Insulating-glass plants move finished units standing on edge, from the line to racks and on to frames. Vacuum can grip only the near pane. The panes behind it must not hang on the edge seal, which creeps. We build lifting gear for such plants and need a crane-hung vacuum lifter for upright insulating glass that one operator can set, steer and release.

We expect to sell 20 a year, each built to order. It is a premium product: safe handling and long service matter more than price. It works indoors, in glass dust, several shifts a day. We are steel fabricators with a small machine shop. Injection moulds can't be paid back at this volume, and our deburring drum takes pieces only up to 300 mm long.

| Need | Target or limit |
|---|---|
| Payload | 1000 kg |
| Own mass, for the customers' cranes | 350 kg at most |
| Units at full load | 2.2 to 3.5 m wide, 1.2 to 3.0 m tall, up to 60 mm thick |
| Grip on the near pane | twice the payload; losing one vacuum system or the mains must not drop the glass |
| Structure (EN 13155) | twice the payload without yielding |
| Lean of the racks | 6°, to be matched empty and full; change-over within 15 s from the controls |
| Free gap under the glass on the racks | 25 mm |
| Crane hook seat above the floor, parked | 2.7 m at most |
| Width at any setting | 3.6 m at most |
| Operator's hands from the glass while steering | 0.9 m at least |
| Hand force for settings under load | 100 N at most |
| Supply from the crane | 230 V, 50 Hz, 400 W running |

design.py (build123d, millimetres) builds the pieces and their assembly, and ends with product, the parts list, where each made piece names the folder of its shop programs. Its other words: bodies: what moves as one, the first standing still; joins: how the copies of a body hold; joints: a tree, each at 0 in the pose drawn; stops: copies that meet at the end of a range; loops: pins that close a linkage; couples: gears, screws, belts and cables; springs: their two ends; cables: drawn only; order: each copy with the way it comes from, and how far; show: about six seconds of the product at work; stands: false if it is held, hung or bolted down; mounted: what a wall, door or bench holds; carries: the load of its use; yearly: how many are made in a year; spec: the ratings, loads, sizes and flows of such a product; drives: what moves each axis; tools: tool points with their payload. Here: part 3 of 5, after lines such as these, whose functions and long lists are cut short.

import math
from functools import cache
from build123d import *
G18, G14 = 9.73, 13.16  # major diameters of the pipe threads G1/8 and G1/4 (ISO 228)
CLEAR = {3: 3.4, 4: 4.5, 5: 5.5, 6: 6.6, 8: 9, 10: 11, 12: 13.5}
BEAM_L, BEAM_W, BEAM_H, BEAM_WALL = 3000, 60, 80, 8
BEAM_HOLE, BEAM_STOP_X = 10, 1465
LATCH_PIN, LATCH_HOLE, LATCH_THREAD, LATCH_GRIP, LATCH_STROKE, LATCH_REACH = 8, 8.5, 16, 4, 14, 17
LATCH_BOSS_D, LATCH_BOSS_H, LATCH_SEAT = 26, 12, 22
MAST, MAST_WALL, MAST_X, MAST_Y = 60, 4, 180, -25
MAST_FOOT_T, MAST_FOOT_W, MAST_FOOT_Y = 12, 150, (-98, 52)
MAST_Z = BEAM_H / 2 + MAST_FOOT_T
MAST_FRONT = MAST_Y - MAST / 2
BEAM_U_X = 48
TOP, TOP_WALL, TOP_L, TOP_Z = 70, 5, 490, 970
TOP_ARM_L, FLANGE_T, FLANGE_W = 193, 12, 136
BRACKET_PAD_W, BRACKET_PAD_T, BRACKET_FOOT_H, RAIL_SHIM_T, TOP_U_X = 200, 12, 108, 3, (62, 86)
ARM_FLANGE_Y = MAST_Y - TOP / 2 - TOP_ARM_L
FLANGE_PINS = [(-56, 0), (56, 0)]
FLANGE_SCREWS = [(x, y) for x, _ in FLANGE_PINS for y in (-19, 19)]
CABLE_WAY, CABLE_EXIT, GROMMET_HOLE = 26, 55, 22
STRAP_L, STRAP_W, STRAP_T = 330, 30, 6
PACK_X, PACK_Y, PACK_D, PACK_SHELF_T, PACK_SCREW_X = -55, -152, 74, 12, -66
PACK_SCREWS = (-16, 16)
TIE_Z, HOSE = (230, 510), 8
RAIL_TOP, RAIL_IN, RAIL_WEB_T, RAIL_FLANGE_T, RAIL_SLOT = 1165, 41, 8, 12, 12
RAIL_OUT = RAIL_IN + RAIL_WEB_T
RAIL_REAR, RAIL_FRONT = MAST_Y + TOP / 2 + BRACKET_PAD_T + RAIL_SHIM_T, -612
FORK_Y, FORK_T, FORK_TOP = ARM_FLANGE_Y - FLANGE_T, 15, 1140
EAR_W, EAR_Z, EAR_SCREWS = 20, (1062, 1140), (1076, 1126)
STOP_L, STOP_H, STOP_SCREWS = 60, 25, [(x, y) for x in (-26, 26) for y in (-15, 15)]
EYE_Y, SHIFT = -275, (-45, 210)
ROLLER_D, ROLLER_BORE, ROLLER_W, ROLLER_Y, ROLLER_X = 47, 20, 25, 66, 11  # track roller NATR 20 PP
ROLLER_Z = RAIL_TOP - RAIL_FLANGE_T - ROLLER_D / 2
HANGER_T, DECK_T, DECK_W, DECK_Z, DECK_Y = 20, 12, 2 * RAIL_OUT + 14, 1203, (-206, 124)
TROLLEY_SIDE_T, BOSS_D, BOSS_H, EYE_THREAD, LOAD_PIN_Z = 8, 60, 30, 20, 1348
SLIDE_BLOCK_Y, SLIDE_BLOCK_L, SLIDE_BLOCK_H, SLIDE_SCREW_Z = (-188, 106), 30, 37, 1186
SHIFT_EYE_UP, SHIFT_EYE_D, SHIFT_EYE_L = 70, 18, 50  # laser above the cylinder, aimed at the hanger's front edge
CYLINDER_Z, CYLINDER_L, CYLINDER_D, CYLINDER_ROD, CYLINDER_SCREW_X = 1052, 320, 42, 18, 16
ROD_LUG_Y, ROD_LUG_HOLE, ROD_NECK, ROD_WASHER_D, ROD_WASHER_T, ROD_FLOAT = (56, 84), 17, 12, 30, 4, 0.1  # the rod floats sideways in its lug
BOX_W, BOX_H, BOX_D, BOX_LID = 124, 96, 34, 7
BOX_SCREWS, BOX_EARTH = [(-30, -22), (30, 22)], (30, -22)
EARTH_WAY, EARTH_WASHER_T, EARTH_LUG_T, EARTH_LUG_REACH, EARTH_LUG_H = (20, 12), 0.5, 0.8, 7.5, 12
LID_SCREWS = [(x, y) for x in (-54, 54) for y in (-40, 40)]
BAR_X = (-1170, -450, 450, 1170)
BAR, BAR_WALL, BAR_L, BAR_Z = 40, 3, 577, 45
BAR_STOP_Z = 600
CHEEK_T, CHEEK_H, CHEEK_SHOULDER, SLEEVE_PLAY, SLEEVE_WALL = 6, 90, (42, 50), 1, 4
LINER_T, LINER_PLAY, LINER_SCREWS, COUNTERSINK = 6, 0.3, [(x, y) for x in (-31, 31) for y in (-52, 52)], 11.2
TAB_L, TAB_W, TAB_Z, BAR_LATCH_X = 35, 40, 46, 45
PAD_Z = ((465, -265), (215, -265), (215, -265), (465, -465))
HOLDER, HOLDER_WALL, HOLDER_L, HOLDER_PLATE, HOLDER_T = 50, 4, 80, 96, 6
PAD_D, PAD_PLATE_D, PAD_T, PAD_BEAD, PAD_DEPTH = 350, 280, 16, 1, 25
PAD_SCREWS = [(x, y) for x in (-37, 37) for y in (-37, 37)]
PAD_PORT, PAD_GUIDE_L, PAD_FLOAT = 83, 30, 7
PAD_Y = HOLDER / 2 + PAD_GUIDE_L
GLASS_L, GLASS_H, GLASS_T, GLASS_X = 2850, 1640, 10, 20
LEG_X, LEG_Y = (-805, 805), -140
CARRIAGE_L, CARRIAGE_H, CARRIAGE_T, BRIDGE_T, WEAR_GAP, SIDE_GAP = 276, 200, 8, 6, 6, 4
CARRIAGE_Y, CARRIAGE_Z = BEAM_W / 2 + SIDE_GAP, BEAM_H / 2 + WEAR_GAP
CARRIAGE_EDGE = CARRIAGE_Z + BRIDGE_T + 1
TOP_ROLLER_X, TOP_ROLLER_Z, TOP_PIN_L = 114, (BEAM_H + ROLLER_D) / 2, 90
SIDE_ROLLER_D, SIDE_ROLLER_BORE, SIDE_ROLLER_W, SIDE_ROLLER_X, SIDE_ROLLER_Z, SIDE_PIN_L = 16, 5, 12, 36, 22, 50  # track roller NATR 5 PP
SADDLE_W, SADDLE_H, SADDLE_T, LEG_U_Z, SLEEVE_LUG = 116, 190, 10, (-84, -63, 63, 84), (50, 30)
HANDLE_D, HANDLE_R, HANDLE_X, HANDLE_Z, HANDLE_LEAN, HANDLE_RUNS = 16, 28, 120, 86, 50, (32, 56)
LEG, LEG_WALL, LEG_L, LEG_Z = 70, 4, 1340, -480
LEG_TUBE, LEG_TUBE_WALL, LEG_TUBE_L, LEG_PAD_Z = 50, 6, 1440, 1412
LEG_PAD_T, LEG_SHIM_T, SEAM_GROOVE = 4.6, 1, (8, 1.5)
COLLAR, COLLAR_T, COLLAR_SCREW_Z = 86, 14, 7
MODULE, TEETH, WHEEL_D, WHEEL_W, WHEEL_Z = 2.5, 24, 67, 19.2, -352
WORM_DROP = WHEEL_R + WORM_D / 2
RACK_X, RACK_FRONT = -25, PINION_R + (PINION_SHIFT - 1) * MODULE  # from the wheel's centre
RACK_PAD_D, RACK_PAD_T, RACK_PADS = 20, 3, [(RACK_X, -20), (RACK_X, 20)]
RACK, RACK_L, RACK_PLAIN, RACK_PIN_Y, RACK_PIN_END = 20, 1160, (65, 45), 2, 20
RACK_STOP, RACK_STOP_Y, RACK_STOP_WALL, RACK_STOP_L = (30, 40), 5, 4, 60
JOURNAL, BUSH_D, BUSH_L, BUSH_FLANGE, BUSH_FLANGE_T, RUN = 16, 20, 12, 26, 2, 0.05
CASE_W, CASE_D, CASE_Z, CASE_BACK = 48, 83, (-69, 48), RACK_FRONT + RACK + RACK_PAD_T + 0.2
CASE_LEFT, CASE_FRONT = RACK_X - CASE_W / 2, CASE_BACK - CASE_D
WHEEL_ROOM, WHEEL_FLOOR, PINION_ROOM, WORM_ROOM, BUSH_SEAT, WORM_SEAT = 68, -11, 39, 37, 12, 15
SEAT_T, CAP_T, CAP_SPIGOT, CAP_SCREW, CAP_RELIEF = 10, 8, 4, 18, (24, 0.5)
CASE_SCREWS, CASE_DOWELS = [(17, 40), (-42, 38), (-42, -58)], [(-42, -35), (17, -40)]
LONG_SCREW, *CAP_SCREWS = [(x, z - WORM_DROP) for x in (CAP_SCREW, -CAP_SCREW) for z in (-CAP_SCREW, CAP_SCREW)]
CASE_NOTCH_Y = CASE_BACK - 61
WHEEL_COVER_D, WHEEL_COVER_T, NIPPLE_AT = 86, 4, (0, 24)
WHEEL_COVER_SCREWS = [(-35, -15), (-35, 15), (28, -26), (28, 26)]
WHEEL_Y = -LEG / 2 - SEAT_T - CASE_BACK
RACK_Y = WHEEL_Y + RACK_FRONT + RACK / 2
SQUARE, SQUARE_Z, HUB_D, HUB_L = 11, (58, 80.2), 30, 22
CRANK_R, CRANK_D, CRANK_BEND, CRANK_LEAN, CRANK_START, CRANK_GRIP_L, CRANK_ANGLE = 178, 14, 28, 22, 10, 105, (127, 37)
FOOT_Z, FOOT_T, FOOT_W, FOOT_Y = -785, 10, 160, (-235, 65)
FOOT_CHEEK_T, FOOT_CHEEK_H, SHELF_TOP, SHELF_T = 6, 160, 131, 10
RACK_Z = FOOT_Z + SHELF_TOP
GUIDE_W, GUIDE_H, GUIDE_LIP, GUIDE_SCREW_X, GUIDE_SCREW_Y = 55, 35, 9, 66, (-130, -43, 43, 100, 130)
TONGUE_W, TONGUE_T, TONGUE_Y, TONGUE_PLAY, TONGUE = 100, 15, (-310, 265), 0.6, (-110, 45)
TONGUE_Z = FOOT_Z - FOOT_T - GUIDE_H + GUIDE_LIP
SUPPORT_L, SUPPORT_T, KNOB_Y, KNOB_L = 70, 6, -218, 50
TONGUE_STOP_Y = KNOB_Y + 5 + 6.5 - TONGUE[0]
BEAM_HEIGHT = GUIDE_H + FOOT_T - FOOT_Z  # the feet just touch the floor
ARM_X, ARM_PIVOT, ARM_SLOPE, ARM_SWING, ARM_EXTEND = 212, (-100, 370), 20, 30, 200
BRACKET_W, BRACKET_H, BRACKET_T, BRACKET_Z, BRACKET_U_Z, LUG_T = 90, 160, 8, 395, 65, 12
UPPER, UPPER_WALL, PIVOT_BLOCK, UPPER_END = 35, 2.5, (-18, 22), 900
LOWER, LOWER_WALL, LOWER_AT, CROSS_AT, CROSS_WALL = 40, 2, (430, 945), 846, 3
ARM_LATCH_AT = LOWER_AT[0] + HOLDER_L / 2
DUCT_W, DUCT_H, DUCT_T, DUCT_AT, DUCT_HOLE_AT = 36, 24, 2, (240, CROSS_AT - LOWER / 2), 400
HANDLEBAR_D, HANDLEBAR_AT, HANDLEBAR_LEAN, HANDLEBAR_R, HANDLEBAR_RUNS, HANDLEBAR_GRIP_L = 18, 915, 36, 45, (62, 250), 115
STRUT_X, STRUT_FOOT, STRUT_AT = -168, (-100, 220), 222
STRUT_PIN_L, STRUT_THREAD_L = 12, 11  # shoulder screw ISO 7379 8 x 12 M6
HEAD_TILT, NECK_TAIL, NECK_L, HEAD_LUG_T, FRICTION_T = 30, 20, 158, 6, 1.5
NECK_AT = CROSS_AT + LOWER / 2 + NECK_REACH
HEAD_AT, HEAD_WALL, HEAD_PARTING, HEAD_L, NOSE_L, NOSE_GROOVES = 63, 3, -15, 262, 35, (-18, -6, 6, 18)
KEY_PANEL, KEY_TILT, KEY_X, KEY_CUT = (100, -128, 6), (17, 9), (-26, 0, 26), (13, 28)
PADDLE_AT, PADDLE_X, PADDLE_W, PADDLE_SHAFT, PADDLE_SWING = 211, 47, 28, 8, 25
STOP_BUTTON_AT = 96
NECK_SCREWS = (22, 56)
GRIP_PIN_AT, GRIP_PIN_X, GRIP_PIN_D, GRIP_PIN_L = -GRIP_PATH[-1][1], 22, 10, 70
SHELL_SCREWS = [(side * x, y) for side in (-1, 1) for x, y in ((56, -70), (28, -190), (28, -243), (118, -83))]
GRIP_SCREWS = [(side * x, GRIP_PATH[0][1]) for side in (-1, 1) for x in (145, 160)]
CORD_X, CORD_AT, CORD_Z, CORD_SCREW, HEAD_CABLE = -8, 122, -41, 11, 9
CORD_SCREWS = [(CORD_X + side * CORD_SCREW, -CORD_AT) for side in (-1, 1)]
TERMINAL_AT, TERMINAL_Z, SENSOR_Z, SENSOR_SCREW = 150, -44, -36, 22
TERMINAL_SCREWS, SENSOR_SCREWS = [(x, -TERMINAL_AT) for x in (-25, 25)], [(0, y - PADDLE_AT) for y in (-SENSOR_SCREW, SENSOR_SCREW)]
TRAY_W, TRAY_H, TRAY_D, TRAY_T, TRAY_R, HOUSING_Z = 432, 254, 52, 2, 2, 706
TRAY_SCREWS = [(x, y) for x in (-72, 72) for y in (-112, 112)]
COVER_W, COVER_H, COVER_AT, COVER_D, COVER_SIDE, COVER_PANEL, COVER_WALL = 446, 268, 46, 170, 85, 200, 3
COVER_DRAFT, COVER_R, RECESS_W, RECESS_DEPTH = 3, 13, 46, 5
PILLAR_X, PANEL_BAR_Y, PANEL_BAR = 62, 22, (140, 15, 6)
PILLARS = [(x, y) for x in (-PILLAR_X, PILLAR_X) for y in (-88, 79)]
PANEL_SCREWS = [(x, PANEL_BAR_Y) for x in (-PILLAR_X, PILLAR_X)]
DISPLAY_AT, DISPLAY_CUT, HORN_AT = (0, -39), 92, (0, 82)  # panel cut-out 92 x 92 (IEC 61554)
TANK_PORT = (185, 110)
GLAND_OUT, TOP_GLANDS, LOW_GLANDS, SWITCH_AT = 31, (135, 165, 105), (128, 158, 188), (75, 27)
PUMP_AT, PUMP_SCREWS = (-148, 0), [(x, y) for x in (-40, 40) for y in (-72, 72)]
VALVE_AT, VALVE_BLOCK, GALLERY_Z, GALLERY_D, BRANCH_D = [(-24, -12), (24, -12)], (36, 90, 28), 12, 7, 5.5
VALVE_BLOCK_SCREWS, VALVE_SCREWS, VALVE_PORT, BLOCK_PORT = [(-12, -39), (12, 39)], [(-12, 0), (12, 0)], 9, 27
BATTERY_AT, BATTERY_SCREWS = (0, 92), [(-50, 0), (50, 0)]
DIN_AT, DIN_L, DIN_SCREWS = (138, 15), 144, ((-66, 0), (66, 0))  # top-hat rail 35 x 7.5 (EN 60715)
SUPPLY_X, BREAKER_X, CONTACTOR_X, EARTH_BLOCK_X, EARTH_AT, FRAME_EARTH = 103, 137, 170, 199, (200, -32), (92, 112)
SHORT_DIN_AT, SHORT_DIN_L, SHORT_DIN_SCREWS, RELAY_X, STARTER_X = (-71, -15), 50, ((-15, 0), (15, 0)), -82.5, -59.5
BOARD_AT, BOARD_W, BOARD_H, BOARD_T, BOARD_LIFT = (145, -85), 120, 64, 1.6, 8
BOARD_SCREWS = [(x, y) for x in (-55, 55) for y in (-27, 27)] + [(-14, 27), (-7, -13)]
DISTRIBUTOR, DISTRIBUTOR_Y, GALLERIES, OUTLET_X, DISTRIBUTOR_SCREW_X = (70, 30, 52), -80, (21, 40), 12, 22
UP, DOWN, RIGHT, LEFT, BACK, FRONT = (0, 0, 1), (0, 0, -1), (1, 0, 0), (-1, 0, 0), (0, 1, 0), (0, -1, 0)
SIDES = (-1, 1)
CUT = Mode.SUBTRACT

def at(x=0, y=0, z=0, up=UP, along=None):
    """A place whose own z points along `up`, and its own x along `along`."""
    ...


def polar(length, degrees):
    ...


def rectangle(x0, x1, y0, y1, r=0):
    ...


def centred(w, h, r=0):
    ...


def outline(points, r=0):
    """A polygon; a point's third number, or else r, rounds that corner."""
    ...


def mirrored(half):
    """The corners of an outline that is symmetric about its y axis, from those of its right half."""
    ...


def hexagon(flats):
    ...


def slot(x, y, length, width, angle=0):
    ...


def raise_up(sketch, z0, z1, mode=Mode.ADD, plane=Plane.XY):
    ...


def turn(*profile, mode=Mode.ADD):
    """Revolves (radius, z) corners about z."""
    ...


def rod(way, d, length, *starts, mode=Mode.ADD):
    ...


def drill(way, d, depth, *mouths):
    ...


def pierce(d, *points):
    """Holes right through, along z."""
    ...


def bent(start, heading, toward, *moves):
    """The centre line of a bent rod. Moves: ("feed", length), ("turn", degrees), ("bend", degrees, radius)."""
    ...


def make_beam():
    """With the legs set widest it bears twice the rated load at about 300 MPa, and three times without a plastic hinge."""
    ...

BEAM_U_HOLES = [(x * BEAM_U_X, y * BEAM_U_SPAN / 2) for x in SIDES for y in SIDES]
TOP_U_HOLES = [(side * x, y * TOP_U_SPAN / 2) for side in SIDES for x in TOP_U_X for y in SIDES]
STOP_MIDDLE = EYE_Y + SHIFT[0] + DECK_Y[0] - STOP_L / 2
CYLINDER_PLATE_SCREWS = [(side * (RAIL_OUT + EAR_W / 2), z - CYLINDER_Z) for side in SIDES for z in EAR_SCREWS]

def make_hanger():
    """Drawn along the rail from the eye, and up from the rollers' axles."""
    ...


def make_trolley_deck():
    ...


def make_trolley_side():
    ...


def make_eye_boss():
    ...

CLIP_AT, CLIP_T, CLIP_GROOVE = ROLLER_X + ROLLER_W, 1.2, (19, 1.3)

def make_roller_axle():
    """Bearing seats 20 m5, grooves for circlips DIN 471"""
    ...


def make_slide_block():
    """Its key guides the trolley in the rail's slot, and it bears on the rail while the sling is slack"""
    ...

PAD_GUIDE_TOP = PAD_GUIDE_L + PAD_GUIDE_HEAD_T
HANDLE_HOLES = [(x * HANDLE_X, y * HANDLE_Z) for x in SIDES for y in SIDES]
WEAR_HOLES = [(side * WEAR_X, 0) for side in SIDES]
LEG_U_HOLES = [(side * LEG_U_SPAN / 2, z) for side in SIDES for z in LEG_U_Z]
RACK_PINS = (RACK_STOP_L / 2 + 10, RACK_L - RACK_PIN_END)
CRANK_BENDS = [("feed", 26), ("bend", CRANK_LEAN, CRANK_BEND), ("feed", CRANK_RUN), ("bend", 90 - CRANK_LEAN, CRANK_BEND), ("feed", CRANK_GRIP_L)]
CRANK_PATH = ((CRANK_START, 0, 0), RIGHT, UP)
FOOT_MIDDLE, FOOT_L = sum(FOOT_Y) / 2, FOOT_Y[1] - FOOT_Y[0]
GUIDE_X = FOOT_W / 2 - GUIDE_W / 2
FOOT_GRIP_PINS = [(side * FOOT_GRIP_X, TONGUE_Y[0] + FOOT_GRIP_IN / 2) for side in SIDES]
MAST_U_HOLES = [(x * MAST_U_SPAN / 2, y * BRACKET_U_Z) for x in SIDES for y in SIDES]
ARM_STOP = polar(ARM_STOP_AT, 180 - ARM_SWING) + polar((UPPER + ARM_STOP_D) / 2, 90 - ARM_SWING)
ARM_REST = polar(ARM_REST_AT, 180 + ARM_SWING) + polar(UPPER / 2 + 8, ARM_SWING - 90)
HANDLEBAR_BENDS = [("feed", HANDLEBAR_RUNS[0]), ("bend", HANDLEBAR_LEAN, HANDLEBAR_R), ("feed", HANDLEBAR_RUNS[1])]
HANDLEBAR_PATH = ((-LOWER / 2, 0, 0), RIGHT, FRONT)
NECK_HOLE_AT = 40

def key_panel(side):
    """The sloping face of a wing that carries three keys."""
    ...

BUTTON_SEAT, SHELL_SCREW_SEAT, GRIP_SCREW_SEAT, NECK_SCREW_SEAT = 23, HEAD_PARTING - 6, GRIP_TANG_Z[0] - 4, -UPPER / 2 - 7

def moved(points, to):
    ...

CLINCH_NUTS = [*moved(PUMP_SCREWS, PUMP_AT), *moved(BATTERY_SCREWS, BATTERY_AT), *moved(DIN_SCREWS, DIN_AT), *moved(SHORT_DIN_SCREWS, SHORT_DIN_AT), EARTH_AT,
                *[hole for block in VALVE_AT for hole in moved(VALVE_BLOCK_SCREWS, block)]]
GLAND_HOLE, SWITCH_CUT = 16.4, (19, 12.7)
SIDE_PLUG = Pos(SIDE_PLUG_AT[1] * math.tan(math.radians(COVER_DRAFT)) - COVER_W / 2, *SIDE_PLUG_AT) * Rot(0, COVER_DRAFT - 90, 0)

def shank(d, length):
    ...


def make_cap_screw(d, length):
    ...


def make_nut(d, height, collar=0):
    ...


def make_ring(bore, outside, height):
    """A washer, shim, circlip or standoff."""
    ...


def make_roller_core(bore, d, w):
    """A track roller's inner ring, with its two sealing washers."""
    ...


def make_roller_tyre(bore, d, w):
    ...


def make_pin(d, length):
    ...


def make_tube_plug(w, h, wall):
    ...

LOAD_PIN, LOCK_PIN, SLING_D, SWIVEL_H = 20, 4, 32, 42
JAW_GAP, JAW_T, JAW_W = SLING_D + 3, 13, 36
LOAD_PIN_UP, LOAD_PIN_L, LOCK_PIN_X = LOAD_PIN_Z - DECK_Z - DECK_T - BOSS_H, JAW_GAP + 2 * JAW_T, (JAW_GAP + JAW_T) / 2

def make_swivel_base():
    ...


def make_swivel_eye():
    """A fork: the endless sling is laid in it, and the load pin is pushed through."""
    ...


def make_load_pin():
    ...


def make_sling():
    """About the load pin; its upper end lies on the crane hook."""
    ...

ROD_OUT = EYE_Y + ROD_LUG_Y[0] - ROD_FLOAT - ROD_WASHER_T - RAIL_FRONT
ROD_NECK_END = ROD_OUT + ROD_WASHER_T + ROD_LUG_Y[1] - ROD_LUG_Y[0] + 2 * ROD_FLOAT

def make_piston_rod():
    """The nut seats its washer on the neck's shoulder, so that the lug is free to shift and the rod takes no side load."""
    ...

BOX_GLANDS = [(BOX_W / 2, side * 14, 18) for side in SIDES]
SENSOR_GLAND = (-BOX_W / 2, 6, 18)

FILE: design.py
@cache
def make_blanking_plug():
    with BuildPart() as plug:
        turn(*shank(G18, 5.5), (0, 0))
        extrude(hexagon(13), amount=4)
    return plug.part


ELBOW_UP, ELBOW_OUT, COCK_AT, COCK_D, COCK_Z = 10, 38, 17, 11, (4.5, 14.5)


@cache
def make_pad_elbow():
    """With a cock, which shuts off a pad that lies beside the glass or leaks."""
    with BuildPart() as elbow:
        rod(UP, G14, 8, (0, 0, -8))
        rod(UP, 17, 17, (0, 0, 0))
        rod(RIGHT, 13, ELBOW_OUT, (0, 0, ELBOW_UP))
        rod(UP, COCK_D + 4, 15, (COCK_AT, 0, 2))
        drill(UP, 5.5, 8 + ELBOW_UP, (0, 0, -8))
        drill(RIGHT, 6, ELBOW_OUT + 3, (-3, 0, ELBOW_UP))
        drill(LEFT, 8.2, 12, (ELBOW_OUT, 0, ELBOW_UP))
        drill(UP, COCK_D + 2 * RUN, COCK_Z[1] - COCK_Z[0], (COCK_AT, 0, COCK_Z[0]))
        drill(UP, 5 + 2 * RUN, 3, (COCK_AT, 0, COCK_Z[1]))
    return elbow.part


@cache
def make_pad_cock():
    low, high = COCK_Z[0] + RUN, COCK_Z[1] - RUN
    with BuildPart() as cock:
        turn((0, low), (COCK_D / 2, low), (COCK_D / 2, high), (2.5, high), (2.5, 18), (0, 18))
        raise_up(slot(7, 0, 22, 8), 17.3, 22)
        drill(RIGHT, 6, COCK_D, (-COCK_D / 2, 0, ELBOW_UP))
    return cock.part


@cache
def make_pad_screen():
    with BuildPart() as screen:
        rod(DOWN, G14, 5, (0, 0, 0))
        pierce(2, (0, 0), *[(polar(3.4, a).X, polar(3.4, a).Y) for a in range(0, 360, 60)])
    return screen.part


@cache
def make_pad_buffer():
    with BuildPart() as buffer:
        turn(*shank(6, 9), (10, 0), (10, PAD_GUIDE_L - PAD_FLOAT), (0, PAD_GUIDE_L - PAD_FLOAT))
    return buffer.part


@cache
def make_star_knob():
    with BuildPart() as knob:
        rod(UP, 56, 13, (0, 0, 14))
        pierce(16, *[(polar(31, a).X, polar(31, a).Y) for a in range(0, 360, 60)])
        fillet(knob.edges().filter_by(Axis.Z).filter_by(lambda e: e.center().X ** 2 + e.center().Y ** 2 > 27 ** 2 and abs(e.center().Y) > 1), 3)
        turn(*shank(10, KNOB_L), (10, 0), (12, 14), (0, 14))
    return knob.part


@cache
def make_hand_grip(bore, d, length):
    r = bore / 2 - 0.4
    with BuildPart() as grip:
        turn((r, -length), (d / 2, -length), (d / 2, 4, 3), (0, 4), (0, 0), (r, 0))
    return grip.part


CRANK_SLEEVE_L = 95


@cache
def make_crank_grip_core():
    """Set on the crank with retaining compound; the grip turns between its collar and its cap."""
    r, low = CRANK_D / 2 + RUN, -CRANK_SLEEVE_L
    with BuildPart() as core_tube:
        turn((r, low - 2), (10, low - 2), (10, low), (r + 1, low), (r + 1, 0), (11, 0), (11, 3, 2), (0, 4), (0, 0), (r, 0))
    return core_tube.part


@cache
def make_crank_grip():
    r, low = CRANK_D / 2 + RUN + 1.1, 0.2 - CRANK_SLEEVE_L
    with BuildPart() as grip:
        turn((r, low), (12, low, 1.5), (12, -0.2, 1.5), (r, -0.2))
    return grip.part


@cache
def make_clamp_lever():
    with BuildPart() as lever:
        turn(*shank(8, 63), (7, 0), (9, 8), (9, 28, 2), (0, 28))
        raise_up(outline([(0, 17), (76, 28, 2), (76, 36, 2), (0, 27)]), -5, 5, plane=Plane.XZ)
    return lever.part


STRUT_TOP = Vector(*ARM_PIVOT) + polar(STRUT_AT, 180 + ARM_SLOPE)
STRUT_WAY = STRUT_TOP - Vector(*STRUT_FOOT)


def strut_eye():
    rod(RIGHT, 16, 10, (-5, 0, 0))
    drill(RIGHT, 8.1, 10, (-5, 0, 0))


@cache
def make_gas_spring():
    with BuildPart() as tube:
        strut_eye()
        turn((0, 6), (4.5, 6), (4.5, 16), (9, 20), (9, 182), (4.05, 182), (4.05, 22), (0, 22))
    return tube.part


@cache
def make_gas_spring_rod():
    with BuildPart() as piston:
        strut_eye()
        rod(DOWN, 8, 160, (0, 0, -6))
    return piston.part


def barbs(edge, wall, width, plane=Plane.XZ):
    """Two spring catches that grip behind a panel's cut-out."""
    for side in SIDES:
        raise_up(outline([(side * (edge - 1), -wall), (side * (edge + 0.5), -wall), (side * (edge - 0.3), -wall - 7), (side * (edge - 1), -wall - 7)]), -width / 2, width / 2, plane=plane)


@cache
def make_head_key():
    w, length = KEY_CUT
    with BuildPart() as key:
        raise_up(centred(w - 0.3, length - 0.3), -13, 0)
        barbs(length / 2, HEAD_WALL, 8, Plane.YZ)
        raise_up(centred(w + 3, length + 6, 4), 0, 7)
        fillet(key.edges().group_by(Axis.Z)[-1], 3)
    return key.part


@cache
def make_stop_switch():
    with BuildPart() as switch:
        turn((0, -34), (9, -34), (9, -14), (11, -14), (11, 0), (15.5, 0), (15.5, 4), (11, 12), (0, 12))
    return switch.part


@cache
def make_stop_mushroom():
    with BuildPart() as mushroom:
        turn((0, 12), (8, 12), (8, 16), (15, 18), (15, 28, 4), (0, 30))
    return mushroom.part


@cache
def make_terminal_strip():
    with BuildPart() as strip:
        extrude(centred(58, 12, 2), amount=3)
        extrude(centred(42, 12), amount=12)
        pierce(3.2, *[(side * 25, 0) for side in SIDES])
    return strip.part


SENSOR_UP = HEAD_PARTING - SENSOR_Z


@cache
def make_paddle_sensor():
    with BuildPart() as case:
        extrude(centred(14, 54, 2), amount=3)
        raise_up(outline(mirrored([(16, 0), (16, SENSOR_UP + 16, 10)])), -12, 12, plane=Plane.YZ)
        drill(RIGHT, 14.2, 24, (-12, 0, SENSOR_UP))
        drill(RIGHT, 22.2, 8.4, (-4.2, 0, SENSOR_UP))
        pierce(3.2, *[(0, side * SENSOR_SCREW) for side in SIDES])
    return case.part


@cache
def make_paddle_sensor_hub():
    with BuildPart() as hub:
        rod(UP, 14, 30, (0, 0, -15))
        rod(UP, 22, 8, (0, 0, -4))
        pierce(PADDLE_SHAFT, (0, 0))
    return hub.part


PUMP_PORTS = ((52, 66), (52, 92))


@cache
def make_vacuum_pump():
    """Two diaphragm heads, one for each circuit."""
    with BuildPart() as pump:
        extrude(centred(96, 160, 6), amount=6)
        raise_up(centred(60, 100), 6, 24)
        rod(BACK, 76, 95, (0, -66, 58))
        raise_up(rectangle(-44, 44, 22, 64, 8), 14, 106)
        rod(RIGHT, 12, 14, *[(42, y, z) for y, z in PUMP_PORTS])
        pierce(CLEAR[4], *PUMP_SCREWS)
    return pump.part


@cache
def make_solenoid_valve():
    with BuildPart() as valve:
        extrude(centred(34, 32, 2), amount=14)
        raise_up(centred(16, 30, 2), 14, 52)
        pierce(CLEAR[4], *VALVE_SCREWS)
        drill(UP, 5, 9, *[(0, side * VALVE_PORT, 0) for side in SIDES])
        drill(BACK, 4, 2 * VALVE_PORT, (0, -VALVE_PORT, 6))
    return valve.part


@cache
def make_inline_unit(d, length):
    """Check valve or filter: G1/8 stem, push-in port to one side."""
    with BuildPart() as unit:
        turn(*shank(G18, 5.5), (d / 2, 0), (d / 2, length, 2), (0, length))
        rod(RIGHT, 13, 22, (0, 0, length - 9))
        drill(UP, 6, length - 3.5, (0, 0, -5.5))
        drill(RIGHT, 8.2, 25, (-3, 0, length - 9))
    return unit.part


@cache
def make_transducer():
    with BuildPart() as sensor:
        turn(*shank(G18, 5.5), (8, 0), (8, 34), (5, 36), (5, 42), (0, 42))
    return sensor.part

@cache
def make_battery():
    with BuildPart() as battery:
        extrude(centred(110, 14, 3), amount=6)
        extrude(centred(88, 34, 5), amount=56)
        pierce(CLEAR[4], *BATTERY_SCREWS)
    return battery.part


@cache
def make_din_rail(length, screws):
    with BuildPart() as rail:
        raise_up(outline(mirrored([(13.5, 0), (13.5, 6.5), (17.5, 6.5), (17.5, 7.5), (12.5, 7.5), (12.5, 1)])), -length / 2, length / 2, plane=Plane.YZ)
        pierce(CLEAR[4], *screws)
    return rail.part


@cache
def make_din_unit(w, h, depth, nose):
    """Switchgear that clips on the rail; its terminals lie on the shoulders beside the nose."""
    with BuildPart() as unit:
        raise_up(outline(mirrored([(h / 2, 3), (h / 2, depth - 16), (nose / 2, depth - 16), (nose / 2, depth, 2)])), -w / 2, w / 2, plane=Plane.YZ)
        raise_up(outline(mirrored([(17.5, 3), (16.9, 6), (16.9, 6.5), (17.5, 6.5), (17.5, 7.5)])), -w / 2, w / 2, CUT, Plane.YZ)
    return unit.part


@cache
def make_main_switch():
    with BuildPart() as switch:
        raise_up(centred(*SWITCH_CUT), -11, 0)
        barbs(SWITCH_CUT[0] / 2, TRAY_T, 6)
        raise_up(centred(7.8, 4.8), -17.1, -11)
        extrude(centred(21, 15), amount=2)
        raise_up(outline([(-8.3, 2), (8.3, 2), (8.3, 5.1), (0, 3.1), (-8.3, 3.1)]), -5, 5, plane=Plane.XZ)
    return switch.part


@cache
def make_display():
    with BuildPart() as display:
        raise_up(centred(DISPLAY_CUT - 0.4, DISPLAY_CUT - 0.4, 3), -36, 0)
        barbs(DISPLAY_CUT / 2, COVER_WALL, 20)
        extrude(centred(100, 100, 4), amount=6)
        raise_up(Pos(0, 8) * centred(70, 48), 3.5, 5, CUT)
        raise_up(Pos(0, 8) * centred(68, 46), 5, 6, CUT)
        raise_up(Pos(0, -32) * centred(72, 10, 3), 6, 7)
    return display.part


@cache
def make_display_screen():
    with BuildPart() as screen:
        raise_up(Pos(0, 8) * centred(70, 48), 3.5, 5)
    return screen.part


@cache
def make_horn():
    with BuildPart() as horn:
        turn((0, -32), (11, -32), (11, 0), (15, 0), (15, 8, 3), (4, 9), (4, 5), (0, 5))
    return horn.part


@cache
def make_glass_pane():
    with BuildPart() as pane:
        extrude(centred(GLASS_L, GLASS_T), amount=GLASS_H)
    return pane.part


@cache
def make_dog_screw():
    with BuildPart() as screw:
        turn((0, -12), (LATCH_PIN / 2, -12), (LATCH_PIN / 2, -LATCH_GRIP), (LATCH_THREAD / 2, -LATCH_GRIP), (LATCH_THREAD / 2, LATCH_BOSS_H), (0, LATCH_BOSS_H))
        raise_up(hexagon(19), LATCH_BOSS_H, LATCH_BOSS_H + 6)
    return screw.part


# ---------------------------------------------------------------- where each copy sits, and what it moves with

PLACES, BODIES = {}, {}
BASE = Pos(0, 0, BEAM_HEIGHT)


def mounting(body, frame):
    """Gives a function that places copies of a piece on that body, in that frame."""
    def fit(name, *spots):
        for spot in spots or [at()]:
            PLACES.setdefault(name, []).append(frame * spot)
            BODIES.setdefault(body, []).append(f"{name}-{len(PLACES[name])}")
    return fit


def spots(points, z=0, up=UP, frame=Pos()):
    return [frame * at(x, y, z, up) for x, y in points]


def fit_latch(name, body, pin_body, frame):
    mounting(body, frame)("Latch boss")
    mounting(body, frame)(name)
    mounting(pin_body, frame)(name + " pin")


def fit_earth(frame):
    """A screw for a ring lug, on a spot that is masked from the coat."""
    mounting("frame", frame)("Earth washer")
    mounting("frame", frame)("Earth lug", at(z=EARTH_WASHER_T))
    mounting("frame", frame)("Earth screw", at(z=EARTH_WASHER_T + EARTH_LUG_T))


WHEELS = []


def fit_roller(name, body, frame):
    """A track roller: its inner ring on that body, its outer ring a body of its own."""
    WHEELS.append((name, body))
    mounting(body, frame)(name + " inner ring")
    mounting(f"roller {len(WHEELS)}", frame)(name + " outer ring")


# Sling, eye and trolley
TROLLEY = BASE * Pos(0, EYE_Y, 0)
SWIVEL = TROLLEY * Pos(0, 0, DECK_Z + DECK_T + BOSS_H)
fit = mounting("hook", SWIVEL)
fit("Swivel eye")
fit("Round sling", at(z=LOAD_PIN_UP))
fit("Load pin", at(-LOAD_PIN_L / 2, 0, LOAD_PIN_UP, RIGHT))
fit("Load pin lock", at(LOCK_PIN_X, JAW_W / 2, LOAD_PIN_UP, FRONT))
mounting("trolley", SWIVEL)("Swivel base")
fit = mounting("trolley", TROLLEY)
fit("Hanger", at(-HANGER_T / 2, 0, ROLLER_Z, RIGHT))
fit("Trolley deck", at(z=DECK_Z))
fit("Trolley side", at(-DECK_W / 2 - TROLLEY_SIDE_T, 0, DECK_Z, RIGHT), at(DECK_W / 2, 0, DECK_Z, RIGHT))
fit("Eye boss", at(z=DECK_Z + DECK_T))
fit("Slide block", *[at(0, y, DECK_Z - SLIDE_BLOCK_H / 2, RIGHT) for y in SLIDE_BLOCK_Y])
fit("Slide block screw", *[at(side * (DECK_W / 2 + TROLLEY_SIDE_T), y, SLIDE_SCREW_Z, (side, 0, 0)) for y in SLIDE_BLOCK_Y for side in SIDES])
fit("Roller axle", *[at(0, side * ROLLER_Y, ROLLER_Z, RIGHT) for side in SIDES])
ROLLERS = [at(side * ROLLER_X, y * ROLLER_Y, ROLLER_Z, (side, 0, 0)) for y in SIDES for side in SIDES]
for roller in ROLLERS:
    fit("Roller shim", roller * Pos(0, 0, HANGER_T / 2 - ROLLER_X))
    fit("Roller circlip", roller * Pos(0, 0, ROLLER_W + 0.05))
    fit_roller("Roller", "trolley", TROLLEY * roller)
CYLINDER = at(0, RAIL_FRONT, CYLINDER_Z, BACK)
fit = mounting("trolley", BASE * CYLINDER)
fit("Shift cylinder rod")
fit("Neck thrust washer", at(z=ROD_OUT))
fit("Nut thrust washer", at(z=ROD_NECK_END))
fit("Rod nut", at(z=ROD_NECK_END + ROD_WASHER_T))

# Beam, frame and rail
fit = mounting("frame", BASE)
fit("Beam")
fit("Beam plug", *[at(side * BEAM_L / 2, 0, 0, (side, 0, 0)) for side in SIDES])
fit("Beam stop screw", *[at(side * BEAM_STOP_X, -BEAM_W / 2, 0, FRONT) for side in SIDES])
fit("Left mast", at(-MAST_X, MAST_Y, MAST_Z))
fit("Right mast", at(MAST_X, MAST_Y, MAST_Z))
DISTRIBUTORS = [at(side * MAST_X, DISTRIBUTOR_Y, MAST_Z) for side in SIDES]
for side, block in zip(SIDES, DISTRIBUTORS):
    foot = at(side * MAST_X, 0, BEAM_H / 2)
    fit("Mast foot", foot)
    fit("Beam U-bolt", *[at(side * MAST_X + x * BEAM_U_X, 0, -BEAM_H / 2, UP, BACK) for x in SIDES])
    fit("Beam nut", *spots(BEAM_U_HOLES, MAST_FOOT_T, frame=foot))
    fit("Distributor", block)
    fit("Distributor screw", *spots([(x * DISTRIBUTOR_SCREW_X, 0) for x in SIDES], -MAST_FOOT_T, DOWN, block))
    fit("Outlet fitting", *[block * at(x * OUTLET_X, -DISTRIBUTOR[1] / 2, z, FRONT) for z in GALLERIES for x in SIDES])
    for end in SIDES:
        fit("Gallery plug" if side == end == -1 else "Gallery fitting", *[block * at(end * DISTRIBUTOR[0] / 2, 4, z, (end, 0, 0)) for z in GALLERIES])
fit("Top bar", at(0, MAST_Y, TOP_Z))
fit("Top bar plug", *[at(side * TOP_L / 2, MAST_Y, TOP_Z, (side, 0, 0)) for side in SIDES])
fit("Top arm", at(0, MAST_Y - TOP / 2, TOP_Z, FRONT))
EXIT_Y = MAST_Y - TOP / 2 - CABLE_EXIT
fit("Top arm grommet", at(TOP / 2, EXIT_Y, TOP_Z, RIGHT))
fit("Cable tie", *[at(-MAST_X, MAST_Y, z) for z in TIE_Z])
fit("Hose tie", at(MAST_X, MAST_Y, TIE_Z[0]))
ARM_FLANGE, FORK, REAR_BRACKET = (at(0, y, TOP_Z, FRONT) for y in (ARM_FLANGE_Y, FORK_Y, RAIL_REAR + FLANGE_T))
fit("Arm flange", ARM_FLANGE)
fit("Bracket pad", at(0, RAIL_REAR - RAIL_SHIM_T, TOP_Z, FRONT))
fit("Rail shim", at(0, RAIL_REAR, TOP_Z, FRONT))
fit("Housing strap", *[at(0, MAST_FRONT, HOUSING_Z + y, FRONT) for x, y in TRAY_SCREWS if x > 0])
fit("Pack shelf", at(0, PACK_Y, TOP_Z + TOP / 2))
fit("Strut lug", at(STRUT_X + STRUT_PIN_L / 2, *STRUT_FOOT, RIGHT))
fit("Rail web", at(-RAIL_OUT, 0, RAIL_TOP, RIGHT), at(RAIL_IN, 0, RAIL_TOP, RIGHT))
fit("Left rail flange", at(z=RAIL_TOP - RAIL_FLANGE_T))
fit("Right rail flange", at(z=RAIL_TOP - RAIL_FLANGE_T))
fit("Front fork", FORK)
fit("Rear bracket", REAR_BRACKET)
fit("Rail screw", *spots(FLANGE_SCREWS, 0, DOWN, ARM_FLANGE))
fit("Rail pin", *spots(FLANGE_PINS, 0.5, frame=ARM_FLANGE))
fit("Top U-bolt", *[at(side * x, MAST_Y - TOP / 2, TOP_Z, BACK, UP) for side in SIDES for x in TOP_U_X])
fit("Top nut", *spots(TOP_U_HOLES, 0, DOWN, REAR_BRACKET))
fit("Rail ear", *[at(side * (RAIL_OUT + EAR_W / 2), RAIL_FRONT + FLANGE_T, EAR_Z[0], FRONT) for side in SIDES])
CYLINDER_PLATE = at(0, RAIL_FRONT, CYLINDER_Z, FRONT)
fit("Cylinder plate", CYLINDER_PLATE)
fit("Cylinder plate screw", *spots(CYLINDER_PLATE_SCREWS + [(side * CYLINDER_SCREW_X, 0) for side in SIDES], FLANGE_T, frame=CYLINDER_PLATE))
fit("Shift cylinder", CYLINDER)
fit("Shift sensor", CYLINDER_PLATE * at(0, SHIFT_EYE_UP, FLANGE_T))
fit("Stop block", at(0, STOP_MIDDLE, RAIL_TOP + STOP_H / 2, FRONT))
fit("Stop block screw", *spots(moved(STOP_SCREWS, (0, STOP_MIDDLE)), RAIL_TOP + STOP_H))
PACK = at(PACK_X, PACK_Y, TOP_Z + TOP / 2 + PACK_SHELF_T)
fit("Power pack", PACK)
fit("Pack screw", *spots([(PACK_SCREW_X, PACK_Y + y) for y in PACK_SCREWS], TOP_Z + TOP / 2, DOWN))
BOX = BASE * FORK * Pos(0, 0, FORK_T)
fit = mounting("frame", BOX)
fit("Junction box")
fit("Junction box screw", *spots(BOX_SCREWS, 3))
fit("Cable bush", at(z=3))
fit_earth(BOX * at(*BOX_EARTH))
fit("Junction lid", at(z=BOX_D))
fit("Lid screw", *spots(LID_SCREWS, BOX_D + BOX_LID))
fit("Supply inlet", *[at(*gland, RIGHT) for gland in BOX_GLANDS])
fit("Supply plug", *[at(*gland, RIGHT) for gland in BOX_GLANDS])
fit("Sensor gland", at(*SENSOR_GLAND, LEFT))

# Housing
TRAY = BASE * at(0, MAST_FRONT - STRAP_T, HOUSING_Z, FRONT)
COVER_TOP = COVER_AT + COVER_D
fit = mounting("frame", TRAY)
fit("Tray")
fit("Tray screw", *spots(TRAY_SCREWS, TRAY_T))
fit("Tank fitting", *spots([(side * TANK_PORT[0], TANK_PORT[1]) for side in SIDES], -STRAP_T))
for side, glands in ((1, TOP_GLANDS), (-1, LOW_GLANDS)):
    fit("Housing gland", *[at(x, side * TRAY_H / 2, GLAND_OUT, (0, side, 0), UP) for x in glands])
    fit("Gland nut", *[at(x, side * (TRAY_H / 2 - TRAY_T), GLAND_OUT, (0, -side, 0), UP) for x in glands])
fit("Main switch", at(TRAY_W / 2, *SWITCH_AT, RIGHT))
fit("Vacuum pump", at(*PUMP_AT, TRAY_T))
fit("Battery", at(*BATTERY_AT, TRAY_T))
fit("Pump screw", *spots(moved(PUMP_SCREWS, PUMP_AT) + moved(BATTERY_SCREWS, BATTERY_AT), TRAY_T + 6))
for x, y in VALVE_AT:
    block = at(x, y, TRAY_T)
    fit("Valve block", block)
    fit("Valve block screw", *spots(VALVE_BLOCK_SCREWS, VALVE_BLOCK[2], frame=block))
    fit("Solenoid valve", block * at(z=VALVE_BLOCK[2]))
    fit("Valve screw", *spots(VALVE_SCREWS, VALVE_BLOCK[2] + 14, frame=block))
    fit("Block fitting", block * at(0, BLOCK_PORT, VALVE_BLOCK[2]))
    fit("Vacuum transducer", block * at(0, -BLOCK_PORT, VALVE_BLOCK[2]))
    fit("Check valve", block * at(0, VALVE_BLOCK[1] / 2, GALLERY_Z, BACK, UP))
    fit("Vacuum filter", block * at(0, -VALVE_BLOCK[1] / 2, GALLERY_Z, FRONT, UP))
fit("DIN rail", at(*DIN_AT, TRAY_T))
fit("Short DIN rail", at(*SHORT_DIN_AT, TRAY_T))
fit("DIN rail screw", *spots(moved(DIN_SCREWS, DIN_AT) + moved(SHORT_DIN_SCREWS, SHORT_DIN_AT), TRAY_T + 1))
fit("Safety relay", at(RELAY_X, SHORT_DIN_AT[1], TRAY_T))
fit("Soft starter", at(STARTER_X, SHORT_DIN_AT[1], TRAY_T))
fit("Earth block", at(EARTH_BLOCK_X, DIN_AT[1], TRAY_T))
fit("Power supply", at(SUPPLY_X, DIN_AT[1], TRAY_T))
fit("Circuit breaker", at(BREAKER_X, DIN_AT[1], TRAY_T))
fit("Reversing contactor", at(CONTACTOR_X, DIN_AT[1], TRAY_T))
fit_earth(TRAY * at(*EARTH_AT, TRAY_T))
fit_earth(TRAY * at(*FRAME_EARTH))
fit("Clinch nut", *spots(CLINCH_NUTS, 0, DOWN))
fit("Board standoff", *spots(moved(BOARD_SCREWS, BOARD_AT)))
fit("Controller board", at(*BOARD_AT, BOARD_LIFT))
fit("Board screw", *spots(moved(BOARD_SCREWS, BOARD_AT), BOARD_LIFT + BOARD_T))
fit("Cover pillar", *spots(PILLARS, TRAY_T))
fit("Pillar screw", *spots(PILLARS, 0, DOWN))
fit("Cover", at(z=COVER_AT))
fit("Tray gasket")
fit("Cover screw", *spots(PILLARS + PANEL_SCREWS, COVER_TOP))
fit("Panel bar", at(0, PANEL_BAR_Y, COVER_TOP - COVER_WALL, DOWN))
fit("Side plug", at(z=COVER_AT) * SIDE_PLUG)
fit("Display", at(*DISPLAY_AT, COVER_TOP))
fit("Display screen", at(*DISPLAY_AT, COVER_TOP))
fit("Horn", at(*HORN_AT, COVER_TOP - RECESS_DEPTH))
fit("Horn nut", at(*HORN_AT, COVER_TOP - RECESS_DEPTH - COVER_WALL, DOWN))

# Crossbars, pad holders and pads
PADS = [(bar, x, z) for bar, (x, pair) in enumerate(zip(BAR_X, PAD_Z), 1) for z in pair]
for k, x in enumerate(BAR_X, 1):
    frame, inward = BASE * Pos(x, 0, 0), -math.copysign(1, x)
    fit = mounting(f"crossbar {k}", frame)
    fit("Beam sleeve", at(up=RIGHT))
    fit("Sleeve cheek", *[at(side * BAR / 2, 0, 0, (side, 0, 0)) for side in SIDES])
    fit("Half bar", at(0, 0, -BAR_Z, DOWN, LEFT), at(z=BAR_Z))
    fit("Bar plug", *[at(0, 0, side * (BAR_Z + BAR_L), (0, 0, side)) for side in SIDES])
    fit("Bar stop screw", *[at(0, -BAR / 2, side * BAR_STOP_Z, FRONT) for side in SIDES])
    for side in SIDES:
        liner = at(side * (BAR / 2 + CHEEK_T), 0, 0, (side, 0, 0), (0, side, 0))
        fit("Sleeve liner", liner)
        fit("Liner screw", *spots(LINER_SCREWS, LINER_T, frame=liner))
    fit("Latch tab", at(inward * BAR_LATCH_X, 0, TAB_Z, UP, (inward, 0, 0)))
    fit_latch("Bar latch", f"crossbar {k}", f"bar latch {k}", frame * at(inward * BAR_LATCH_X, 0, TAB_Z + CHEEK_T, UP, FRONT))
ELBOWS = []
for k, (bar, x, z) in enumerate(PADS, 1):
    frame = BASE * Pos(x, 0, z)
    fit = mounting(f"holder {k}", frame)
    out = math.copysign(1, x)
    fit("Latch sleeve", at(up=(0, 0, -out), along=(-out, 0, 0)))
    fit("Holder plate", at(0, HOLDER / 2, 0, BACK))
    fit("Pad spring", at(0, HOLDER / 2, 0, BACK))
    fit_latch("Pad latch", f"holder {k}", f"pad latch {k}", frame * at(out * HOLDER / 2, 0, 0, (out, 0, 0), (0, 0, -out)))
    inward, down = -out, -math.copysign(1, z)  # each port looks towards the middle of the beam
    pad = frame * at(0, PAD_Y, 0, BACK, (inward, 0, 0) if inward != down else (0, 0, down))
    fit = mounting(f"pad {k}", pad)
    fit("Pad plate")
    fit("Suction cup")
    fit("Pad buffer", at(up=DOWN))
    fit("Pad guide", *spots(PAD_SCREWS, 0, DOWN))
    fit("Pad guide screw", *spots(PAD_SCREWS, -PAD_GUIDE_TOP, DOWN))
    fit("Pad screen", at(PAD_PORT, PAD_PORT, PAD_T))
    ELBOWS.append(frame * at(inward * PAD_PORT, PAD_Y, down * PAD_PORT, FRONT, (0, 0, down)))
    mounting(f"pad {k}", ELBOWS[-1])("Pad elbow")
    mounting(f"cock {k}", ELBOWS[-1])("Pad cock", at(COCK_AT))

# Carriages, legs and feet
CRANK_END = bent(*CRANK_PATH, *CRANK_BENDS) @ 1
for k, (x, angle) in enumerate(zip(LEG_X, CRANK_ANGLE), 1):
    frame, body = BASE * Pos(x, 0, 0), f"carriage {k}"
    fit = mounting(body, frame)
    front = at(0, -CARRIAGE_Y, 0, FRONT)
    fit("Carriage front", front)
    fit("Carriage back", at(0, CARRIAGE_Y, 0, BACK))
    fit("Carriage bridge", at(0, 0, -CARRIAGE_Z, DOWN))
    fit("Top bridge", at(z=CARRIAGE_Z))
    for side in SIDES:
        fit("Top roller pin", at(side * TOP_ROLLER_X, TOP_PIN_L / 2, TOP_ROLLER_Z, FRONT))
        fit_roller("Top roller", body, frame * at(side * TOP_ROLLER_X, ROLLER_W / 2, TOP_ROLLER_Z, FRONT))
    for plate in SIDES:  # low in front and high behind, as the leg's weight twists the carriage
        for side in SIDES:
            roller = at(side * SIDE_ROLLER_X, plate * (BEAM_W + SIDE_ROLLER_D) / 2, plate * SIDE_ROLLER_Z, (0, 0, plate))
            fit("Side roller pin", roller * Pos(0, 0, CARRIAGE_EDGE - SIDE_ROLLER_Z - SIDE_PIN_L))
            fit_roller("Side roller", body, frame * roller * Pos(0, 0, -SIDE_ROLLER_W / 2))
    fit("Carriage cheek", *[at(side * (SADDLE_W / 2 - CHEEK_T - 1), -CARRIAGE_Y - CARRIAGE_T, 0, (side, 0, 0), FRONT) for side in SIDES])
    saddle = at(0, LEG_Y + LEG / 2, 0, BACK)
    fit("Saddle", saddle)
    for x_pad, _ in WEAR_HOLES:
        fit("Side wear pad", *[at(x_pad, side * CARRIAGE_Y, 0, (0, -side, 0)) for side in SIDES])
        fit("Wear pad", at(x_pad, 0, -CARRIAGE_Z))
    fit("Loop handle", *[front * at(side * HANDLE_X, 0, CARRIAGE_T, UP, (side, 0, 0)) for side in SIDES])
    fit("Handle screw", *spots(HANDLE_HOLES, 0, DOWN, front))
    fit_latch("Carriage latch", body, f"carriage latch {k}", frame * at(0, 0, CARRIAGE_Z + BRIDGE_T))
    fit("Leg U-bolt", *[at(0, LEG_Y - LEG / 2, z, BACK) for z in LEG_U_Z])
    fit("Leg nut", *spots(LEG_U_HOLES, SADDLE_T, frame=saddle))
    leg = frame * Pos(0, LEG_Y, 0)
    fit = mounting(body, leg)
    fit("Leg sleeve", at(z=LEG_Z))
    fit("Sleeve lug", at(0, LEG / 2, (SADDLE_H + SLEEVE_LUG[1]) / 2, BACK))
    fit("Leg collar", at(z=LEG_Z))
    fit("Collar screw", *[at(side * COLLAR / 2, 0, LEG_Z + COLLAR_SCREW_Z, (side, 0, 0)) for side in SIDES])
    seat = at(-RACK_X, -LEG / 2, WHEEL_Z, FRONT)
    fit("Gear seat", seat)
    fit("Rack pad", *spots(RACK_PADS, SEAT_T, frame=seat))
    case = leg * Pos(-RACK_X, WHEEL_Y, WHEEL_Z)
    fit = mounting(body, case)
    fit("Gear case")
    fit("Case dowel", *[at(a, CASE_BACK + SEAT_T, z, FRONT) for a, z in CASE_DOWELS])
    fit("Wheel cover", at(CASE_W / 2, 0, 0, RIGHT))
    fit("Wheel cover screw", *[at(CASE_W / 2 + WHEEL_COVER_T, y, z, RIGHT) for y, z in WHEEL_COVER_SCREWS])
    fit("Worm cap", at(0, CASE_FRONT, -WORM_DROP, FRONT))
    fit("Grease nipple", at(CASE_W / 2 + WHEEL_COVER_T, *NIPPLE_AT, RIGHT))
    fit("Worm cap screw", *[at(a, CASE_FRONT - CAP_T, z, FRONT) for a, z in CAP_SCREWS])
    fit("Long case screw", at(LONG_SCREW[0], CASE_FRONT - CAP_T, LONG_SCREW[1], FRONT))
    fit("Short case screw", *[at(a, CASE_NOTCH_Y, z, FRONT) for a, z in CASE_SCREWS])
    fit("Flanged bush", at(RACK_X - BUSH_SEAT, 0, 0, RIGHT), at(0, WORM_SEAT, -WORM_DROP, FRONT), at(BUSH_SEAT, 0, 0, LEFT))
    mounting(f"wheel {k}", case)("Jack pinion", at(up=RIGHT))
    mounting(f"wheel {k}", case)("Jack wheel", at(up=RIGHT))
    worm = case * at(0, 0, -WORM_DROP, FRONT)
    mounting(f"crank {k}", worm)("Worm", Rot(0, 0, CRANK_ANGLE[1]))
    crank = worm * Rot(0, 0, angle) * Pos(0, 0, SQUARE_Z[0])
    fit = mounting(f"crank {k}", crank)
    fit("Crank hub")
    fit("Crank arm", at(z=HUB_L / 2))
    fit("Crank grip core", Pos(CRANK_END) * at(z=HUB_L / 2))
    mounting(f"grip {k}", crank)("Crank grip", Pos(CRANK_END) * at(z=HUB_L / 2))
    fit("Crank washer", at(z=SQUARE_Z[1] - SQUARE_Z[0]))
    fit("Crank screw", at(z=SQUARE_Z[1] - SQUARE_Z[0] + 1.6))
    fit = mounting(f"leg {k}", leg)
    fit("Leg tube", at(z=FOOT_Z))
    for a, b in ((1, 0), (-1, 0), (0, 1), (0, -1)):
        face = at(a * LEG_TUBE / 2, b * LEG_TUBE / 2, FOOT_Z + LEG_PAD_Z, (a, b, 0))
        fit("Leg shim", face)
        fit("Leg pad", face * Pos(0, 0, LEG_SHIM_T))
    fit("Foot plate", at(z=FOOT_Z - FOOT_T))
    fit("Foot cheek", at(-LEG_TUBE / 2 - FOOT_CHEEK_T, 0, FOOT_Z, RIGHT), at(LEG_TUBE / 2, 0, FOOT_Z, RIGHT))
    fit("Foot gusset", *[at(side * (LEG_TUBE / 2 + FOOT_CHEEK_T), side * FOOT_CHEEK_T / 2 - 14, FOOT_Z, (0, -side, 0), (side, 0, 0)) for side in SIDES])
    fit("Rack shelf", at(0, RACK_Y, RACK_Z - SHELF_T))
    fit("Rack", at(0, RACK_Y, RACK_Z))
    fit("Rack stop", at(0, RACK_Y + RACK_STOP_Y, RACK_Z))
    fit("Rack pin", *[at(-18, RACK_Y + RACK_PIN_Y, RACK_Z + z, RIGHT) for z in RACK_PINS])
    fit("Rack bolt", at(0, RACK_Y, RACK_Z - SHELF_T, DOWN))
    fit("Guide bar", *[at(side * GUIDE_X, FOOT_MIDDLE, FOOT_Z - FOOT_T - GUIDE_H, UP, (side, 0, 0)) for side in SIDES])
    fit("Guide screw", *spots([(side * GUIDE_SCREW_X, FOOT_MIDDLE + y) for side in SIDES for y in GUIDE_SCREW_Y], FOOT_Z))
    fit = mounting(f"tongue {k}", leg * Pos(0, 0, TONGUE_Z))
    fit("Tongue")
    fit("Support pad", at(0, TONGUE_Y[1] - SUPPORT_L / 2, TONGUE_T))
    fit("Tongue stop screw", at(0, TONGUE_STOP_Y, TONGUE_T))
    fit("Foot grip", at(0, TONGUE_Y[0], TONGUE_T / 2))
    fit("Foot grip pin", *spots(FOOT_GRIP_PINS, TONGUE_T / 2 + 12, DOWN))
    mounting(f"knob {k}", leg)("Star knob", at(0, KNOB_Y, TONGUE_Z + TONGUE_T + KNOB_L))

# Guide arm
PIVOT = BASE * Pos(0, *ARM_PIVOT)
ARM = PIVOT * Rot(ARM_SLOPE, 0, 0)
ARM_LATCH_Z = -LOWER / 2 - HOLDER_WALL
HANDLEBAR_LINE = bent(*HANDLEBAR_PATH, *HANDLEBAR_BENDS)
for side in SIDES:
    out = (side, 0, 0)
    fit = mounting("frame", BASE)
    bracket = at(side * MAST_X, MAST_FRONT, BRACKET_Z, FRONT)
    fit("Arm bracket", bracket)
    fit("Mast U-bolt", *[bracket * at(0, y * BRACKET_U_Z, -MAST) for y in SIDES])
    fit("Bracket nut", *spots(MAST_U_HOLES, BRACKET_T, frame=bracket))
    fit = mounting("frame", PIVOT)
    face = side * (MAST_X + LUG_T)
    fit("Bracket lug", at(min(face, side * MAST_X), 0, 0, RIGHT))
    fit("Arm stop", at(face, ARM_STOP.X, ARM_STOP.Y, out))
    fit("Arm stop screw", at(side * MAST_X, ARM_STOP.X, ARM_STOP.Y, (-side, 0, 0)))
    fit("Arm rest screw", at(face, ARM_REST.X, ARM_REST.Y, out))
    fit("Pivot screw", at(face + side * 40, 0, 0, out))
    fit("Pivot nut", at(side * MAST_X, 0, 0, (-side, 0, 0)))
    tube = ARM * Pos(side * ARM_X, 0, 0)
    fit = mounting("guide arm", tube)
    fit("Pivot block", at(up=FRONT))
    fit("Flanged bush", *[at(a * UPPER / 2, 0, 0, (a, 0, 0)) for a in SIDES])
    fit("Upper tube", at(0, -PIVOT_BLOCK[1], 0, FRONT, (-side, 0, 0)))
    fit = mounting("arm extension", tube)
    fit("Lower tube", at(0, -LOWER_AT[0], 0, FRONT))
    fit("Latch sleeve", at(0, -ARM_LATCH_AT, HOLDER / 2 + ARM_LATCH_Z, FRONT, UP))
    fit("Arm plug", at(0, -LOWER_AT[1], 0, FRONT))
    bar = at(0, -HANDLEBAR_AT, 0, (0, 0, side), out)
    fit("Handlebar", bar)
    fit("Handlebar grip", bar * Location(Plane(HANDLEBAR_LINE @ 1, z_dir=HANDLEBAR_LINE % 1)))
fit_latch("Arm latch", "arm extension", "arm latch", ARM * at(-ARM_X, -ARM_LATCH_AT, ARM_LATCH_Z, DOWN, FRONT))

mounting("guide arm", ARM)("Strut boss", at(UPPER / 2 - ARM_X, -STRUT_AT, 0, RIGHT))
mounting("guide arm", ARM)("Strut screw", at(STRUT_X + STRUT_PIN_L / 2, -STRUT_AT, 0, RIGHT))
mounting("frame", BASE)("Strut screw", at(STRUT_X - STRUT_PIN_L / 2, *STRUT_FOOT, LEFT))
STRUT = BASE * at(STRUT_X, *STRUT_FOOT, (0, STRUT_WAY.X, STRUT_WAY.Y))
mounting("gas spring", STRUT)("Gas spring")
mounting("gas spring rod", STRUT)("Gas spring rod", at(z=STRUT_WAY.length))
DUCT_X, DUCT_Z = HOLDER / 2 + DUCT_W / 2 - ARM_X, -4
fit = mounting("arm extension", ARM)
fit("Latch boss", at(ARM_X, -ARM_LATCH_AT, ARM_LATCH_Z, DOWN))
fit("Arm stop plug", at(ARM_X, -ARM_LATCH_AT, ARM_LATCH_Z, DOWN))
fit("Cross tube", at(0, -CROSS_AT, 0, RIGHT))
fit("Head cable tie", at(-100, -CROSS_AT, 0, RIGHT, UP))
fit("Cable duct", at(DUCT_X, -DUCT_AT[0], DUCT_Z, FRONT))
fit("Duct grommet", at(DUCT_X, -DUCT_HOLE_AT, DUCT_Z, DOWN))
LUG_IN = UPPER / 2 + FRICTION_T
fit("Head lug", *[at(side * LUG_IN, -NECK_AT, 0, (side, 0, 0)) for side in SIDES])
fit("Friction washer", *[at(side * UPPER / 2, -NECK_AT, 0, (side, 0, 0)) for side in SIDES])
fit("Clamp lever", at(-LUG_IN - HEAD_LUG_T, -NECK_AT, 0, LEFT, DOWN))
fit("Clamp nut", at(LUG_IN + HEAD_LUG_T, -NECK_AT, 0, RIGHT))

# Control head
HINGE = ARM * Pos(0, -NECK_AT, 0)
HEAD = HINGE * Pos(0, -HEAD_AT, 0)
mounting("head", HINGE)("Neck", at(up=FRONT))
mounting("head", HINGE)("Neck spacer", at(UPPER_WALL - UPPER / 2, 0, 0, RIGHT))
mounting("head", HINGE)("Neck grommet", at(0, -NECK_HOLE_AT, UPPER / 2))
fit = mounting("head", HEAD)
fit("Upper shell")
fit("Lower shell")
fit("Head nose", at(y=-HEAD_L))
fit("Left grip")
fit("Right grip")
fit("Grip dowel", *[at(side * GRIP_PIN_X, -GRIP_PIN_AT, HEAD_PARTING, (side, 0, 0)) for side in SIDES])
fit("Neck washer", *spots([(0, -y) for y in NECK_SCREWS], NECK_SCREW_SEAT, DOWN))
fit("Neck screw", *spots([(0, -y) for y in NECK_SCREWS], NECK_SCREW_SEAT - 1, DOWN))
fit("Neck nut plate", at(z=UPPER_WALL - UPPER / 2))
fit("Shell screw", *spots(SHELL_SCREWS, SHELL_SCREW_SEAT, DOWN), *spots(GRIP_SCREWS, GRIP_SCREW_SEAT, DOWN))
KEYS = [key_panel(side) * Pos(x, 0, 0) for side in SIDES for x in KEY_X]
fit("Head key", *KEYS)
fit("Emergency stop", at(0, -STOP_BUTTON_AT, BUTTON_SEAT))
fit("Emergency stop mushroom", at(0, -STOP_BUTTON_AT, BUTTON_SEAT))
fit("Stop button nut", at(0, -STOP_BUTTON_AT, BUTTON_SEAT - 4, DOWN))
fit("Head terminal strip", at(0, -TERMINAL_AT, TERMINAL_Z))
fit("Paddle sensor", at(0, -PADDLE_AT, SENSOR_Z))
fit("Cord clamp", at(CORD_X, -CORD_AT, CORD_Z))
fit("Sensor screw", *spots(TERMINAL_SCREWS, TERMINAL_Z + 3), *spots(SENSOR_SCREWS, SENSOR_Z + 3), *spots(CORD_SCREWS, CORD_Z + 3))
PADDLES = HEAD * at(0, -PADDLE_AT, HEAD_PARTING, RIGHT)
fit = mounting("paddle", PADDLES)
fit("Paddle shaft")
fit("Paddle sensor hub")
fit("Paddle", *[at(z=side * (PADDLE_X + PADDLE_W / 2)) for side in SIDES])
fit("Paddle pin", *[at(0, -15, side * (PADDLE_X + PADDLE_W / 2), BACK) for side in SIDES])

mounting("glass", BASE)("Glass pane", at(GLASS_X, PAD_Y + PAD_DEPTH + GLASS_T / 2, TONGUE_Z + TONGUE_T + SUPPORT_T))


if __name__ == "__main__":
    assembly = Compound(children=[
        *[place * make_swivel_eye() for place in PLACES["Swivel eye"]],  # Swivel eye
        *[place * make_sling() for place in PLACES["Round sling"]],  # Round sling
        *[place * make_load_pin() for place in PLACES["Load pin"]],  # Load pin
        *[place * make_pin(LOCK_PIN, JAW_W) for place in PLACES["Load pin lock"]],  # Load pin lock
        *[place * make_swivel_base() for place in PLACES["Swivel base"]],  # Swivel base
        *[place * make_hanger() for place in PLACES["Hanger"]],  # Hanger
        *[place * make_trolley_deck() for place in PLACES["Trolley deck"]],  # Trolley deck
        *[place * make_trolley_side() for place in PLACES["Trolley side"]],  # Trolley side
        *[place * make_eye_boss() for place in PLACES["Eye boss"]],  # Eye boss
        *[place * make_slide_block() for place in PLACES["Slide block"]],  # Slide block
        *[place * make_cap_screw(6, 20) for place in PLACES["Slide block screw"]],  # Slide block screw
        *[place * make_roller_axle() for place in PLACES["Roller axle"]],  # Roller axle
        *[place * make_ring(20.1, 28, ROLLER_X - HANGER_T / 2) for place in PLACES["Roller shim"]],  # Roller shim
        *[place * make_roller_core(ROLLER_BORE, ROLLER_D, ROLLER_W) for place in PLACES["Roller inner ring"]],  # Roller inner ring
        *[place * make_ring(19, 25, CLIP_T) for place in PLACES["Roller circlip"]],  # Roller circlip
        *[place * make_roller_tyre(ROLLER_BORE, ROLLER_D, ROLLER_W) for place in PLACES["Roller outer ring"]],  # Roller outer ring
        *[place * make_piston_rod() for place in PLACES["Shift cylinder rod"]],  # Shift cylinder rod
        *[place * make_ring(13, ROD_WASHER_D, ROD_WASHER_T) for place in PLACES["Neck thrust washer"]],  # Neck thrust washer
        *[place * make_ring(10.5, ROD_WASHER_D, ROD_WASHER_T) for place in PLACES["Nut thrust washer"]],  # Nut thrust washer
        *[place * make_nut(10, 8.4, 3) for place in PLACES["Rod nut"]],  # Rod nut
        *[place * make_beam() for place in PLACES["Beam"]],  # Beam
        *[place * make_tube_plug(BEAM_W, BEAM_H, BEAM_WALL) for place in PLACES["Beam plug"]],  # Beam plug
        *[place * make_cap_screw(8, 10) for place in PLACES["Beam stop screw"]],  # Beam stop screw
